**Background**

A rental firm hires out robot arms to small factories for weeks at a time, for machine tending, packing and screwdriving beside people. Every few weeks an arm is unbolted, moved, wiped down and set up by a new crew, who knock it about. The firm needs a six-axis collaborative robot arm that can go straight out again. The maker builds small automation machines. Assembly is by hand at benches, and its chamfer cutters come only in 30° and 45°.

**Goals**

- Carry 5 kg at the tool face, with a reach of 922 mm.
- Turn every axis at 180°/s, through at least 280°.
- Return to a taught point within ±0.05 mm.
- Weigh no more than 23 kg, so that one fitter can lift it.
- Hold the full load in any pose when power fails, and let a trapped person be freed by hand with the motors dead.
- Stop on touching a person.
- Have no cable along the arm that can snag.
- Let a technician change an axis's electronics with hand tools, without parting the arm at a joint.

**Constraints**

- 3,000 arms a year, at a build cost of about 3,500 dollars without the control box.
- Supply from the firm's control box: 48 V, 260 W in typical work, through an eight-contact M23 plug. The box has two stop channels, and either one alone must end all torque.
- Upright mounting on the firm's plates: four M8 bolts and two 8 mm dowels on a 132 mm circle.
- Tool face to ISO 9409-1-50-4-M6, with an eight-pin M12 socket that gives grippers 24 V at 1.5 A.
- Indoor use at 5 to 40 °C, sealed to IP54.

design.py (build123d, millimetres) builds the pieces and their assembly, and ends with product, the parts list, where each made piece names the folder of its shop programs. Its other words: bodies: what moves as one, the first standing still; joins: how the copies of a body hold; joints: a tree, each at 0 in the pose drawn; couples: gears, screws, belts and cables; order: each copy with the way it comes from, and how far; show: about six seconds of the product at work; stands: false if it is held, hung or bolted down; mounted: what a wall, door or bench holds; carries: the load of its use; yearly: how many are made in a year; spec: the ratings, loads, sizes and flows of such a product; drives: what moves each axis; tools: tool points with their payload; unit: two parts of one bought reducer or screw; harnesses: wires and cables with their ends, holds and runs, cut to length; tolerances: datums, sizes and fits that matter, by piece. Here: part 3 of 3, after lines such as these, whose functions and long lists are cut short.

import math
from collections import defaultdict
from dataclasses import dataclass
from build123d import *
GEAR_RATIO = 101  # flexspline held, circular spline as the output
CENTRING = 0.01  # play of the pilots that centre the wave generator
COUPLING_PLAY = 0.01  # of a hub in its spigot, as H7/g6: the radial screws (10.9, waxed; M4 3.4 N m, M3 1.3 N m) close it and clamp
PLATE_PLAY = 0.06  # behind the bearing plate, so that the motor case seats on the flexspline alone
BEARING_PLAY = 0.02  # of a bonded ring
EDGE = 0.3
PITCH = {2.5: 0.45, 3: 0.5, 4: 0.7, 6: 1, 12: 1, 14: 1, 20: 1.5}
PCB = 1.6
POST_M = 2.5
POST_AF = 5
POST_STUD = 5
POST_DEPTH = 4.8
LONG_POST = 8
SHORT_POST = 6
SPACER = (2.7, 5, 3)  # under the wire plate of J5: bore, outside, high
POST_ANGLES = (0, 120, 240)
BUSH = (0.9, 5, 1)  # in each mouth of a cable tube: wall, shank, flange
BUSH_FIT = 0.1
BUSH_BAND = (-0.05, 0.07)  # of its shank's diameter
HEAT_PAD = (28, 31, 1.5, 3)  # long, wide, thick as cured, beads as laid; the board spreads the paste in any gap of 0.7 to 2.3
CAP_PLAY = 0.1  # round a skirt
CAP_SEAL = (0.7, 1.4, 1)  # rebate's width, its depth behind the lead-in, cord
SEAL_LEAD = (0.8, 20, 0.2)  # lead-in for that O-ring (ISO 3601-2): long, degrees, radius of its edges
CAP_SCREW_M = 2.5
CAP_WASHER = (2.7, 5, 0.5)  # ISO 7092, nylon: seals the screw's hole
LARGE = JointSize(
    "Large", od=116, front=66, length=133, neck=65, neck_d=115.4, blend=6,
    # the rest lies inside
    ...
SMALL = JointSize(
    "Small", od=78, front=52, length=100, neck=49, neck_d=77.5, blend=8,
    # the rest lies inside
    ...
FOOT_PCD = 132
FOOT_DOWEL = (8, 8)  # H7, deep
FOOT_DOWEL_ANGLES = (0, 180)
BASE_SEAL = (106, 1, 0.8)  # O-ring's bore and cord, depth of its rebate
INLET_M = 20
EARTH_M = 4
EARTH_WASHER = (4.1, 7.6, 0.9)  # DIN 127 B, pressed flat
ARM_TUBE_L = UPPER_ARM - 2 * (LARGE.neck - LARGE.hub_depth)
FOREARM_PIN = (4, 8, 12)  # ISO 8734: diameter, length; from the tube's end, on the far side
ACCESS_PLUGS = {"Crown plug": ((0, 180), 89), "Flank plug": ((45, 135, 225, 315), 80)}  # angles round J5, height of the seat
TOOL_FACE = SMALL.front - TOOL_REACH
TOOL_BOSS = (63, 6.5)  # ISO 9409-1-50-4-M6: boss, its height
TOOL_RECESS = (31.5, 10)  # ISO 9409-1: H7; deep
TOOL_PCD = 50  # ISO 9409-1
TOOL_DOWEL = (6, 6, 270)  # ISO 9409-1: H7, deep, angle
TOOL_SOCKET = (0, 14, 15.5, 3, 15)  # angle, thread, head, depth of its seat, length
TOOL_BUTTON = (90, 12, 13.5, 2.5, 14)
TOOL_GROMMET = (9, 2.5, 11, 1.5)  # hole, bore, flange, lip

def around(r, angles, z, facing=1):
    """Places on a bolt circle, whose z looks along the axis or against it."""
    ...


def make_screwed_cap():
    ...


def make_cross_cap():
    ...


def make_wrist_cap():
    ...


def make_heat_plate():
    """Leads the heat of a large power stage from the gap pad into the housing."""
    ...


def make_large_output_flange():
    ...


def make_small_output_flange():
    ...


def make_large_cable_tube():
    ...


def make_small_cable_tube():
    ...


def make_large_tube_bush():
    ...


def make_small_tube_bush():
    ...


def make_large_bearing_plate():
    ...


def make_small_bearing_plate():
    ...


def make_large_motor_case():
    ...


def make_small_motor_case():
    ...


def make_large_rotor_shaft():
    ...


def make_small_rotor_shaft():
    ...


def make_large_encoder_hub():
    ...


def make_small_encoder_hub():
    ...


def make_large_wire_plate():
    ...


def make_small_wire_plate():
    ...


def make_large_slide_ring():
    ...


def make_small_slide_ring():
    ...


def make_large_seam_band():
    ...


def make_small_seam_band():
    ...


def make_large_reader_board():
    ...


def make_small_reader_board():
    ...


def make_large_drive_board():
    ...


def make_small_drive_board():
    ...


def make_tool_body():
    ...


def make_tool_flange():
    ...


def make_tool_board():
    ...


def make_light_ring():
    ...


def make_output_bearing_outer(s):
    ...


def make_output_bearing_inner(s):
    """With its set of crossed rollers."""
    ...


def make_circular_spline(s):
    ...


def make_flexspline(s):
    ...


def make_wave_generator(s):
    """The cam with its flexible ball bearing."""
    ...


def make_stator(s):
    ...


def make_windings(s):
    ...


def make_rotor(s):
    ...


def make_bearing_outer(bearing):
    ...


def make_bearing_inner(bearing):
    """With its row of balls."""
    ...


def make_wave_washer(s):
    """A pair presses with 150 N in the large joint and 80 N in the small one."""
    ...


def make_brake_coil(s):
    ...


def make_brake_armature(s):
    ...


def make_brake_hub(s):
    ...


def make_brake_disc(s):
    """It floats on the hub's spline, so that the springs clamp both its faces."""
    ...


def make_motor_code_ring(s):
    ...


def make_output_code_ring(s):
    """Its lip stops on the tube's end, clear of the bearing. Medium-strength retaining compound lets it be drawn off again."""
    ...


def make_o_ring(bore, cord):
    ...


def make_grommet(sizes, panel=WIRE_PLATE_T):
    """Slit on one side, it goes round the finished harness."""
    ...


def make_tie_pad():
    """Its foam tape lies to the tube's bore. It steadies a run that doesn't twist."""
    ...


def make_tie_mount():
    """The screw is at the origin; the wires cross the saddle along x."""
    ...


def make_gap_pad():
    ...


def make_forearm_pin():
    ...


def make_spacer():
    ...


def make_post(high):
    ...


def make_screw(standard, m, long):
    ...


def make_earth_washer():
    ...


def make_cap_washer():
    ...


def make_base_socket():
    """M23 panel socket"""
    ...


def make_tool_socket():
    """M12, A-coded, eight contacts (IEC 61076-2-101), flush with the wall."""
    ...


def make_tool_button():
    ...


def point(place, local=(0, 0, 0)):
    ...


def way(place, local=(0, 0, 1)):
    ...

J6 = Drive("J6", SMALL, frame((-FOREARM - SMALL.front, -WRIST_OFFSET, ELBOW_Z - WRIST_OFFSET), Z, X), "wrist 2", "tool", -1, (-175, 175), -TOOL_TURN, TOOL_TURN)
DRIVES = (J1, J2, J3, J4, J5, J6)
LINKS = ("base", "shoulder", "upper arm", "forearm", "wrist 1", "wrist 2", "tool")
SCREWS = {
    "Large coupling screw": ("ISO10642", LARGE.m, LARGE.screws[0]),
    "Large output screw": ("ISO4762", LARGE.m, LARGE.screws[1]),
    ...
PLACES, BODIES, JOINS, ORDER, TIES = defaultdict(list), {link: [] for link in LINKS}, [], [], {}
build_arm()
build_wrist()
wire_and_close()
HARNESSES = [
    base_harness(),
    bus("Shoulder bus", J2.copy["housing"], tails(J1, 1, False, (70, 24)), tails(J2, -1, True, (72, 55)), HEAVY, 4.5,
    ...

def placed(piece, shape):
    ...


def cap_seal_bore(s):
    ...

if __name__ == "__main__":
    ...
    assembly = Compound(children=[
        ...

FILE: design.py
        *placed("Screwed cap", make_screwed_cap()),  # Screwed cap
        *placed("Cross cap", make_cross_cap()),  # Cross cap
        *placed("Wrist cap", make_wrist_cap()),  # Wrist cap
        *placed("Tool body", make_tool_body()),  # Tool body
        *placed("Tool flange", make_tool_flange()),  # Tool flange
        *placed("Light ring", make_light_ring()),  # Light ring
        *placed("Tool board", make_tool_board()),  # Tool board
        *placed("Tool socket", make_tool_socket()),  # Tool socket
        *placed("Tool button", make_tool_button()),  # Tool button
        *placed("Base socket", make_base_socket()),  # Base socket
        *placed("Large motor case", make_large_motor_case()),  # Large motor case
        *placed("Large bearing plate", make_large_bearing_plate()),  # Large bearing plate
        *placed("Large rotor shaft", make_large_rotor_shaft()),  # Large rotor shaft
        *placed("Large output flange", make_large_output_flange()),  # Large output flange
        *placed("Large cable tube", make_large_cable_tube()),  # Large cable tube
        *placed("Large tube bush", make_large_tube_bush()),  # Large tube bush
        *placed("Large encoder hub", make_large_encoder_hub()),  # Large encoder hub
        *placed("Large reader board", make_large_reader_board()),  # Large reader board
        *placed("Large drive board", make_large_drive_board()),  # Large drive board
        *placed("Large wire plate", make_large_wire_plate()),  # Large wire plate
        *placed("Large slide ring", make_large_slide_ring()),  # Large slide ring
        *placed("Large seam band", make_large_seam_band()),  # Large seam band
        *placed("Large stator", make_stator(LARGE)),  # Large stator
        *placed("Large windings", make_windings(LARGE)),  # Large windings
        *placed("Large rotor", make_rotor(LARGE)),  # Large rotor
        *placed("Large flexspline", make_flexspline(LARGE)),  # Large flexspline
        *placed("Large circular spline", make_circular_spline(LARGE)),  # Large circular spline
        *placed("Large wave generator", make_wave_generator(LARGE)),  # Large wave generator
        *placed("Large output bearing outer", make_output_bearing_outer(LARGE)),  # Large output bearing outer
        *placed("Large output bearing inner", make_output_bearing_inner(LARGE)),  # Large output bearing inner
        *placed("Large brake coil", make_brake_coil(LARGE)),  # Large brake coil
        *placed("Large brake armature", make_brake_armature(LARGE)),  # Large brake armature
        *placed("Large brake disc", make_brake_disc(LARGE)),  # Large brake disc
        *placed("Large brake hub", make_brake_hub(LARGE)),  # Large brake hub
        *placed("Large wave washer", make_wave_washer(LARGE)),  # Large wave washer
        *placed("Large motor code ring", make_motor_code_ring(LARGE)),  # Large motor code ring
        *placed("Large output code ring", make_output_code_ring(LARGE)),  # Large output code ring
        *placed("Large grommet", make_grommet(LARGE.grommet)),  # Large grommet
        *placed("Large shaft bearing outer", make_bearing_outer(LARGE.bearing)),  # Large shaft bearing outer
        *placed("Large shaft bearing inner", make_bearing_inner(LARGE.bearing)),  # Large shaft bearing inner
        *placed("Large tube bearing outer", make_bearing_outer(LARGE.tube_bearing)),  # Large tube bearing outer
        *placed("Large tube bearing inner", make_bearing_inner(LARGE.tube_bearing)),  # Large tube bearing inner
        *placed("Large grease seal", make_o_ring(*LARGE.grease_seal)),  # Large grease seal
        *placed("Large cap seal", make_o_ring(cap_seal_bore(LARGE), CAP_SEAL[2])),  # Large cap seal
        *placed("Large coupling screw", make_screw(*SCREWS["Large coupling screw"])),  # Large coupling screw
        *placed("Large output screw", make_screw(*SCREWS["Large output screw"])),  # Large output screw
        *placed("Large cartridge screw", make_screw(*SCREWS["Large cartridge screw"])),  # Large cartridge screw
        *placed("Large housing screw", make_screw(*SCREWS["Large housing screw"])),  # Large housing screw
        *placed("Small motor case", make_small_motor_case()),  # Small motor case
        *placed("Small bearing plate", make_small_bearing_plate()),  # Small bearing plate
        *placed("Small rotor shaft", make_small_rotor_shaft()),  # Small rotor shaft
        *placed("Small output flange", make_small_output_flange()),  # Small output flange
        *placed("Small cable tube", make_small_cable_tube()),  # Small cable tube
        *placed("Small tube bush", make_small_tube_bush()),  # Small tube bush
        *placed("Small encoder hub", make_small_encoder_hub()),  # Small encoder hub
        *placed("Small reader board", make_small_reader_board()),  # Small reader board
        *placed("Small drive board", make_small_drive_board()),  # Small drive board
        *placed("Small wire plate", make_small_wire_plate()),  # Small wire plate
        *placed("Small slide ring", make_small_slide_ring()),  # Small slide ring
        *placed("Small seam band", make_small_seam_band()),  # Small seam band
        *placed("Small stator", make_stator(SMALL)),  # Small stator
        *placed("Small windings", make_windings(SMALL)),  # Small windings
        *placed("Small rotor", make_rotor(SMALL)),  # Small rotor
        *placed("Small flexspline", make_flexspline(SMALL)),  # Small flexspline
        *placed("Small circular spline", make_circular_spline(SMALL)),  # Small circular spline
        *placed("Small wave generator", make_wave_generator(SMALL)),  # Small wave generator
        *placed("Small output bearing outer", make_output_bearing_outer(SMALL)),  # Small output bearing outer
        *placed("Small output bearing inner", make_output_bearing_inner(SMALL)),  # Small output bearing inner
        *placed("Small brake coil", make_brake_coil(SMALL)),  # Small brake coil
        *placed("Small brake armature", make_brake_armature(SMALL)),  # Small brake armature
        *placed("Small brake disc", make_brake_disc(SMALL)),  # Small brake disc
        *placed("Small brake hub", make_brake_hub(SMALL)),  # Small brake hub
        *placed("Small wave washer", make_wave_washer(SMALL)),  # Small wave washer
        *placed("Small motor code ring", make_motor_code_ring(SMALL)),  # Small motor code ring
        *placed("Small output code ring", make_output_code_ring(SMALL)),  # Small output code ring
        *placed("Small grommet", make_grommet(SMALL.grommet)),  # Small grommet
        *placed("Small shaft bearing outer", make_bearing_outer(SMALL.bearing)),  # Small shaft bearing outer
        *placed("Small shaft bearing inner", make_bearing_inner(SMALL.bearing)),  # Small shaft bearing inner
        *placed("Small tube bearing outer", make_bearing_outer(SMALL.tube_bearing)),  # Small tube bearing outer
        *placed("Small tube bearing inner", make_bearing_inner(SMALL.tube_bearing)),  # Small tube bearing inner
        *placed("Small grease seal", make_o_ring(*SMALL.grease_seal)),  # Small grease seal
        *placed("Small cap seal", make_o_ring(cap_seal_bore(SMALL), CAP_SEAL[2])),  # Small cap seal
        *placed("Small coupling screw", make_screw(*SCREWS["Small coupling screw"])),  # Small coupling screw
        *placed("Small output screw", make_screw(*SCREWS["Small output screw"])),  # Small output screw
        *placed("Small cartridge screw", make_screw(*SCREWS["Small cartridge screw"])),  # Small cartridge screw
        *placed("Small housing screw", make_screw(*SCREWS["Small housing screw"])),  # Small housing screw
        *placed("Heat plate", make_heat_plate()),  # Heat plate
        *placed("Gap pad", make_gap_pad()),  # Gap pad
        *placed("Heat plate screw", make_screw(*SCREWS["Heat plate screw"])),  # Heat plate screw
        *placed("Forearm pin", make_forearm_pin()),  # Forearm pin
        *placed("Brake screw", make_screw(*SCREWS["Brake screw"])),  # Brake screw
        *placed("Board screw", make_screw(*SCREWS["Board screw"])),  # Board screw
        *placed("Cap screw", make_screw(*SCREWS["Cap screw"])),  # Cap screw
        *placed("Cap washer", make_cap_washer()),  # Cap washer
        *placed("Tool screw", make_screw(*SCREWS["Tool screw"])),  # Tool screw
        *placed("Cover screw", make_screw(*SCREWS["Cover screw"])),  # Cover screw
        *placed("Earth screw", make_screw(*SCREWS["Earth screw"])),  # Earth screw
        *placed("Earth washer", make_earth_washer()),  # Earth washer
        *placed("Long standoff", make_post(LONG_POST)),  # Long standoff
        *placed("Short standoff", make_post(SHORT_POST)),  # Short standoff
        *placed("Spacer", make_spacer()),  # Spacer
        *placed("Spacer screw", make_screw(*SCREWS["Spacer screw"])),  # Spacer screw
        *placed("Tie mount", make_tie_mount()),  # Tie mount
        *placed("Tie screw", make_screw(*SCREWS["Tie screw"])),  # Tie screw
        *placed("Tie pad", make_tie_pad()),  # Tie pad
        *placed("Tool grommet", make_grommet(TOOL_GROMMET, PCB)),  # Tool grommet
    ])


# ================================================================ the product
PAINT, PLASTIC = "#f2eee6 paint", "#f2eee6 plastic"
CASTING, BAR = "aluminium A356", "aluminium 6061-T6"  # castings are heat-treated to T6 before milling, which isn't listed as a step


def made(material, finish, *names):
    return {name: {"folder": name.lower().replace(" ", "_"), "material": material, "finish": finish} for name in names}


def bought(name, material, finish, grams, **more):
    return {"bought": name, "material": material, "finish": finish, "grams": grams, **more}


def threads(m, places, depth, male=False):
    return [{"male": male, "d": m, "pitch": PITCH[m], "from": point(p), "to": point(p, (0, 0, -depth))} for p in places]


def joint_pieces(s, reducer, motor, brake, grams):
    def ball(size):
        return "deep groove ball bearing {}-2RS, {} x {} x {}".format(*size)

    (outside, *motor_ring), (master, single) = s.code_rings, s.pole_pairs
    poles = f"pole pairs, poles {s.sensor[1]} wide"
    pieces = {
        "flexspline": (reducer, "alloy steel", "bright steel"),
        "circular spline": (reducer, "ductile iron", "grey steel"),
        "wave generator": (reducer, "bearing steel", "bright steel"),
        "output bearing outer": (reducer, "bearing steel", "ground steel"),
        "output bearing inner": (reducer, "bearing steel", "ground steel"),
        "stator": (motor, "laminated silicon steel", "steel"),
        "windings": (motor, "copper, potted", "copper"),
        "rotor": (motor, "steel ring with neodymium magnets", "nickel"),
        "brake coil": (brake, "steel", "blackened steel"),
        "brake armature": (brake, "steel", "zinc steel"),
        "brake disc": (brake, "steel with friction lining", "grey steel"),
        "brake hub": (brake, "steel", "blackened steel"),
        "shaft bearing outer": (ball(s.bearing), "bearing steel", "ground steel"),
        "shaft bearing inner": (ball(s.bearing), "bearing steel", "ground steel"),
        "tube bearing outer": (ball(s.tube_bearing), "bearing steel", "ground steel"),
        "tube bearing inner": (ball(s.tube_bearing), "bearing steel", "ground steel"),
        "motor code ring": ("magnetic encoder code ring {} x {}, incremental track of {} {}".format(*motor_ring, single, poles), "stainless steel", "blackened steel"),
        "output code ring": (f"magnetic encoder code ring {s.tube_bearing[1]} x {outside}, with a stop lip, nonius tracks of {master} and {master - 1} {poles}",
                             "stainless steel", "blackened steel"),
        "wave washer": ("wave spring washer {0} x {1} x {2}, free height {4}, {5} N at {3}".format(s.bearing[2] - 0.4, *s.wave), "spring steel", "bright steel"),
        "grommet": ("slit rubber grommet for a {0} mm hole, {0} x {1}, 1.5 mm panel".format(*s.grommet), "rubber", "black rubber"),
    }
    pieces = {name: bought(*data, g) for (name, data), g in zip(pieces.items(), grams)}
    pieces["circular spline"]["threads"] = threads(s.m, around(s.spline_pcd / 2, s.bolt_angles, s.spline_z, -1), s.spline_t)
    pieces["output bearing outer"]["threads"] = threads(s.m, around(s.gear_pcd / 2, s.bolt_angles, s.hat_z), 2.5 * s.m)
    pieces["brake coil"]["threads"] = threads(POST_M, around(s.post_r, POST_ANGLES, s.brake_end), POST_STUD + 1)
    pieces["wave washer"]["flexible"] = pieces["grommet"]["flexible"] = True
    pieces["grease seal"] = {"bought": "ORING {}x{}".format(*s.grease_seal)}
    pieces["cap seal"] = {"bought": f"ORING {cap_seal_bore(s)}x{CAP_SEAL[2]}"}
    return {**{f"{s.name} {name}": piece for name, piece in pieces.items()},
            **made(BAR, "aluminium", *(f"{s.name} {name}" for name in ("motor case", "bearing plate", "cable tube", "encoder hub"))),
            **made("aluminium 7075-T6", "aluminium", f"{s.name} output flange"),
            **made("alloy steel 42CrMo4", "blackened steel", f"{s.name} rotor shaft"),
            **made("aluminium 5052-H32", "aluminium", f"{s.name} wire plate"),
            **made("FR4", "green", f"{s.name} reader board", f"{s.name} drive board"),
            **made("acetal (POM)", "white plastic", f"{s.name} tube bush"),
            **made("PTFE", "white plastic", f"{s.name} slide ring"),
            **made("rubber NBR", "black rubber", f"{s.name} seam band")}


def standoff(high, grams):
    return bought(f"male-female hexagon standoff M{POST_M} x {high} + {POST_STUD}, {POST_AF} across flats, brass", "brass", "brass", grams,
                  threads=threads(POST_M, [Location()], POST_STUD, True) + threads(POST_M, [Pos(0, 0, high)], POST_DEPTH))


def sized(d, z, size, **more):
    """The band of a diameter round a piece's axis."""
    return {"at": [0, 0, z], "d": round(d, 3), "size": size, **more}


def dowel_holes(places, d):
    return [{"at": point(p, (0, 0, -d / 2)), "d": d, "size": "H7"} for p in places]


def hub_band(s, z):
    return sized(s.hub - COUPLING_PLAY, z, "h6")


def skirt_band(s):
    return sized(s.mouth - 2 * CAP_PLAY, -SEAL_LEAD[0] - CAP_SEAL[1] / 2, s.skirt_band)


def joint_tolerances(s):
    """Plate and case are gauged from the face that lies on the flexspline and from the pilot that centres them."""
    pilot_z, rim_z = s.case_z - 2 * EDGE, s.case_z + s.plate_t / 2
    pieces = {
        "bearing plate": {"datums": [[(s.hat_bore + s.plate_d) / 4, 0, s.case_z], [(s.hat_bore - CENTRING) / 2, 0, pilot_z]],
                          "features": [sized(s.hat_bore - CENTRING, pilot_z, "js6"), sized(s.plate_d - CENTRING, rim_z, "js6", position=s.coaxial),
                                       sized(s.bearing[2] + CENTRING, s.room_z - s.bearing[3] / 2, "H7", position=s.coaxial),
                                       {"at": [(s.bearing[2] + s.plate_d) / 4, 0, s.room_z - PLATE_PLAY], "place": PLATE_PLAY / 2}]},
        "motor case": {"datums": [[s.gear_d / 2 - 2 * EDGE, 0, s.case_z], [s.plate_d / 2, 0, rim_z], [s.gear_pcd / 2, 0, rim_z]],
                       "features": [sized(s.plate_d, rim_z, "H6"), sized(s.bearing[2] + BEARING_PLAY, s.wall_z + s.bearing[3] / 2, "H7", position=s.coaxial),
                                    {"at": [s.plate_d / 2 - 2 * EDGE, 0, s.room_z], "place": PLATE_PLAY / 2}]},
        "output flange": {"features": [hub_band(s, s.coupling_z)]},
        "encoder hub": {"features": [sized(s.hub_seat, s.shaft_end, "H6")]},
        "tube bush": {"features": [sized(s.tube_bore + BUSH_FIT, -BUSH[1] / 2, BUSH_BAND)]},
    }
    return {f"{s.name} {name}": piece for name, piece in pieces.items()}


def hinges(k, j):
    at, axis = point(j.place), way(j.place, (0, 0, j.sense))
    return [{"name": j.name, "type": "hinge", "on": LINKS[k], "moves": LINKS[k + 1], "at": at, "axis": axis, "range": [a - j.stands_at for a in j.limits]},
            {"name": j.rotor, "type": "hinge", "on": j.fixed, "moves": j.rotor, "at": at, "axis": axis}]


# Rated and peak N m. Motor x ratio x 80% gives 113 and 20 without end; the reducers bear 108 and 11 on average, 157 and 28 at a start or stop.
# 180 degrees a second is 3030 rpm at the motor; on 48 V the large winding idles at 3600.
TORQUE = {LARGE: (108, 150), SMALL: (11, 28)}
PAYLOAD = 5
TOOL_POINT = point(J6.place, (0, 0, TOOL_FACE))

product = {
    "name": "Six-axis collaborative robot arm, 5 kg, 922 mm",
    "yearly": 3000,
    "pieces": {
        **made(CASTING, PAINT, "Base", "Large housing", "Small housing", "Cross housing", "Elbow"),
        **made(BAR, PAINT, "Upper arm tube", "Forearm tube"),
        **made(BAR, "aluminium", "Forearm plug"),
        **made(BAR, "nickel", "Tool body", "Tool flange"),
        **made("PC-ABS", PLASTIC, "Base joint cap", "Screwed cap", "Cross cap", "Wrist cap"),
        **made("TPU", PLASTIC, "Collar"),
        **made("silicone", "#f2eee6 rubber", "Forearm band", *ACCESS_PLUGS),
        **made("silicone", "clear", "Light ring"),
        **made("aluminium 5052-H32", "aluminium", "Base cover", "Heat plate"),
        **made("FR4", "green", "Tool board"),
        **joint_pieces(LARGE, "strain wave reducer, hat unit 25 with crossed rollers, 100 to 1, 67 N m at 2000 rpm, 108 N m average, 157 N m peak",
                       "frameless torque motor 85 x 13, bore 51, 1.4 N m, 48 V, 11 A, 0.21 ohm, 3000 rpm",
                       "spring-applied hollow brake 2 N m, 48 V, 8 W, splined hub, bore 28 H7, 76 x 12",
                       (115, 180, 115, 510, 400, 164, 168, 120, 215, 36, 22, 16, 15, 11, 3, 2.8, 16, 8, 1.6, 0.2)),
        **joint_pieces(SMALL, "strain wave reducer, hat unit 14 with crossed rollers, 100 to 1, 7.8 N m at 2000 rpm, 11 N m average, 28 N m peak",
                       "frameless torque motor 50 x 8, bore 26, 0.25 N m, 48 V, 2.2 A, 3200 rpm",
                       "spring-applied hollow brake 0.35 N m, 48 V, 4 W, splined hub, bore 16 H7, 50 x 11",
                       (42, 41, 28, 175, 105, 40, 43, 32, 85, 15, 9, 6, 4.5, 3.5, 1.6, 1.5, 5, 7, 0.4, 0.2)),
        **{name: {"bought": f"{standard} M{m}x{long}"} for name, (standard, m, long) in SCREWS.items()},
        "Base seal": {"bought": "ORING {}x{}".format(*BASE_SEAL)},
        "Earth washer": bought("spring lock washer M{}, DIN 127 B, {} x {} x {}".format(EARTH_M, *EARTH_WASHER), "spring steel", "zinc steel", 0.2),
        "Cap washer": bought("nylon washer M{}, small series, {} x {} x {}".format(CAP_SCREW_M, *CAP_WASHER), "PA6", "white plastic", 0.01),
        "Long standoff": standoff(LONG_POST, 1.4),
        "Short standoff": standoff(SHORT_POST, 1.1),
        "Spacer": bought("round spacer for M{}, {} x {} x {}, aluminium".format(POST_M, *SPACER), "aluminium", "aluminium", 0.11),
        "Tie mount": bought("screw-on cable tie mount M2.5 with locating peg, 16.5 x 6, heat-stabilised", "PA6", "black plastic", 0.13),
        "Tie pad": bought("cable tie mount 8 x 8 on 1 mm acrylic foam tape", "PA6", "white plastic", 0.1),
        "Tool grommet": bought("slit rubber grommet for a {0} mm hole, {0} x {1}, 1.6 mm panel".format(*TOOL_GROMMET), "rubber", "black rubber", 0.4, flexible=True),
        "Gap pad": bought("thermal gap pad {} x {} x {}, formed in place from beads of two-part silicone paste {} high, 3 W/mK, insulating".format(*HEAT_PAD), "silicone", "grey rubber", 3.8),
        "Forearm pin": bought("dowel pin ISO 8734, {} m6 x {}".format(*FOREARM_PIN), "stainless steel, hardened", "stainless steel", 0.8),
        "Base socket": bought("circular connector M23 power, 8 pins (3 + PE + 4 signal), panel, 630 V, 28 A", "brass, nickel plated", "nickel", 55,
                              threads=threads(INLET_M, [Location()], 10, True)),
        "Tool socket": bought("circular connector M12 A, 8 pins, flush, screw-in, 30 V, 2 A", "brass, nickel plated", "nickel", 9,
                              threads=threads(TOOL_SOCKET[1], [Location()], 7, True)),
        "Tool button": bought("panel push button 12 mm, momentary, flush, short body, 2 A", "stainless steel", "stainless steel", 7,
                              threads=threads(TOOL_BUTTON[1], [Location()], 7, True)),
    },
    "tolerances": {
        **joint_tolerances(LARGE),
        **joint_tolerances(SMALL),
        "Upper arm tube": {"features": [hub_band(LARGE, z) for z in (LARGE.hub_depth, ARM_TUBE_L - LARGE.hub_depth)]},
        "Forearm plug": {"features": [hub_band(SMALL, SMALL.screw_at)]},
        **{cap: {"features": [skirt_band(s)]} for cap, s in (("Base joint cap", LARGE), ("Screwed cap", LARGE), ("Cross cap", SMALL), ("Wrist cap", SMALL))},
        "Base": {"features": dowel_holes(around(FOOT_PCD / 2, FOOT_DOWEL_ANGLES, 0, -1), FOOT_DOWEL[0])},
        "Tool flange": {"features": [sized(TOOL_RECESS[0], TOOL_FACE + TOOL_RECESS[1] / 2, "H7"), sized(TOOL_BOSS[0], TOOL_FACE + TOOL_BOSS[1] / 2, "h8"),
                                     *dowel_holes(around(TOOL_PCD / 2, TOOL_DOWEL[2:], TOOL_FACE, -1), TOOL_DOWEL[0])]},  # ISO 9409-1
    },
    "bodies": BODIES,
    "joins": JOINS,
    "joints": [hinge for k, j in enumerate(DRIVES) for hinge in hinges(k, j)],  # the controller sets the limits and keeps the wrist off the shoulder
    "couples": [{"follows": j.rotor, "drive": j.name, "ratio": GEAR_RATIO if j.fixed == LINKS[k] else -GEAR_RATIO,
                 "between": [j.copy["wave generator"], j.copy["circular spline" if j.fixed == LINKS[k] else "flexspline"]], "unit": True}
                for k, j in enumerate(DRIVES)],
    "drives": [{"joint": j.name, "by": [j.copy["stator"], j.copy["rotor"]], "rated": TORQUE[j.size][0], "peak": TORQUE[j.size][1], "speed": 180, "brake": True}
               for j in DRIVES],
    "tools": [{"on": "Tool flange-1", "at": TOOL_POINT, "payload_kg": PAYLOAD}],
    "carries": [{"on": ["Tool flange-1"], "newtons": round(9.81 * PAYLOAD)}],
    # Motor rail: 48 V from the control box, 5.4 A typical, behind its 10 A DC breaker (curve K: it holds 10.5 A, trips at 12 A, and passes 25 A
    # for several seconds). The controller keeps all axes together under 25 A for a second, and under 10 A r.m.s.
    # It runs on AWG16 (12 A) and XT30 plugs (15 A, 30 A for a minute) to J3. There a 5 A time-lag fuse guards the wrist's AWG20 (6.7 A) and Nano-Fit plugs (6 A):
    # 2.1 A typical, 4.4 A with all three axes at rated torque and speed. The tool board has a 2 A fuse, each processor's supply one of 0.5 A.
    # Two stop channels of 48 V run from the control box's safety relay to every drive board, each on a wire of its own and fused at 1 A.
    # SAFE (0.6 A) alone feeds the brake coils and, through a diode, the gate drivers. PERMIT (0.01 A) holds on a second switch in each coil's low side,
    # and the gates that pass the PWM and enable signals. The stop button opens both, and the motor rail. Either channel ends the torque and lets the
    # springs close all brakes without any processor, even if the other is shorted to a rail that a turning motor keeps up.
    # The control box drops each channel in turn for 0.5 ms a second, and each processor reads both back: a short shows as a missing dip, and stops the arm.
    # Each processor also switches its coil's low side, holds it at half voltage, and reads both switches back at each start. With the two channels
    # switched on by the key of the battery pack, a brake can be opened and the arm moved by hand while the motor rail is dead.
    # The processors' supplies then draw on SAFE through a diode (0.4 A with one brake open), and the bridge's low side shorts the windings before the brake opens.
    # While a processor is in reset, pull-downs keep its bridge off and its brake shut. The reader's 5 V plug (SH) fits no 48 V socket (GH).
    # Each drive board makes 5 V (0.3 A) for its reader and 3.3 V (0.15 A) for its processor; the tool board makes 24 V, 1.5 A, limited at 1.8 A.
    # Motor: six MOSFETs, plug J3. Brake: plug J4. Both encoders: reader board, plug J5. Button: tool board, plug J3. CAN, SAFE and PERMIT: plugs J6 and J7.
    # Mains and the braking resistor (on from 52 V) are in the control box, and each board has a TVS; the earth wire ends on the base's earth screw.
    # Each bus socket has a TVS array on its CAN pair.
    "harnesses": HARNESSES,
    "order": ORDER,
    "show": [
        {"move": {"J1": 40, "J2": 20, "J3": 15, "J4": -125, "J5": -180, "J6": 30}, "seconds": 1.6},
        {"move": {"J2": 35, "J3": 20, "J4": -145}, "seconds": 0.7},
        {"move": {"J2": 5, "J3": 0, "J4": -95}, "seconds": 0.7},
        {"move": {"J1": 135, "J6": -90}, "seconds": 1.2},
        {"move": {"J2": 45, "J3": -5, "J4": -130}, "seconds": 0.8},
        {"move": {"J1": 0, "J2": 0, "J3": 0, "J4": 0, "J5": 0, "J6": 0}, "seconds": 1.6},
    ],
    "stands": False,
    "mounted": ["Base-1"],
    "spec": {"grams": 20600, "volts": 48, "watts": 260, "ip": 54, "mates": [["Base-1", f"PCD {FOOT_PCD}"], ["Tool flange-1", f"PCD {TOOL_PCD}"]]},
}
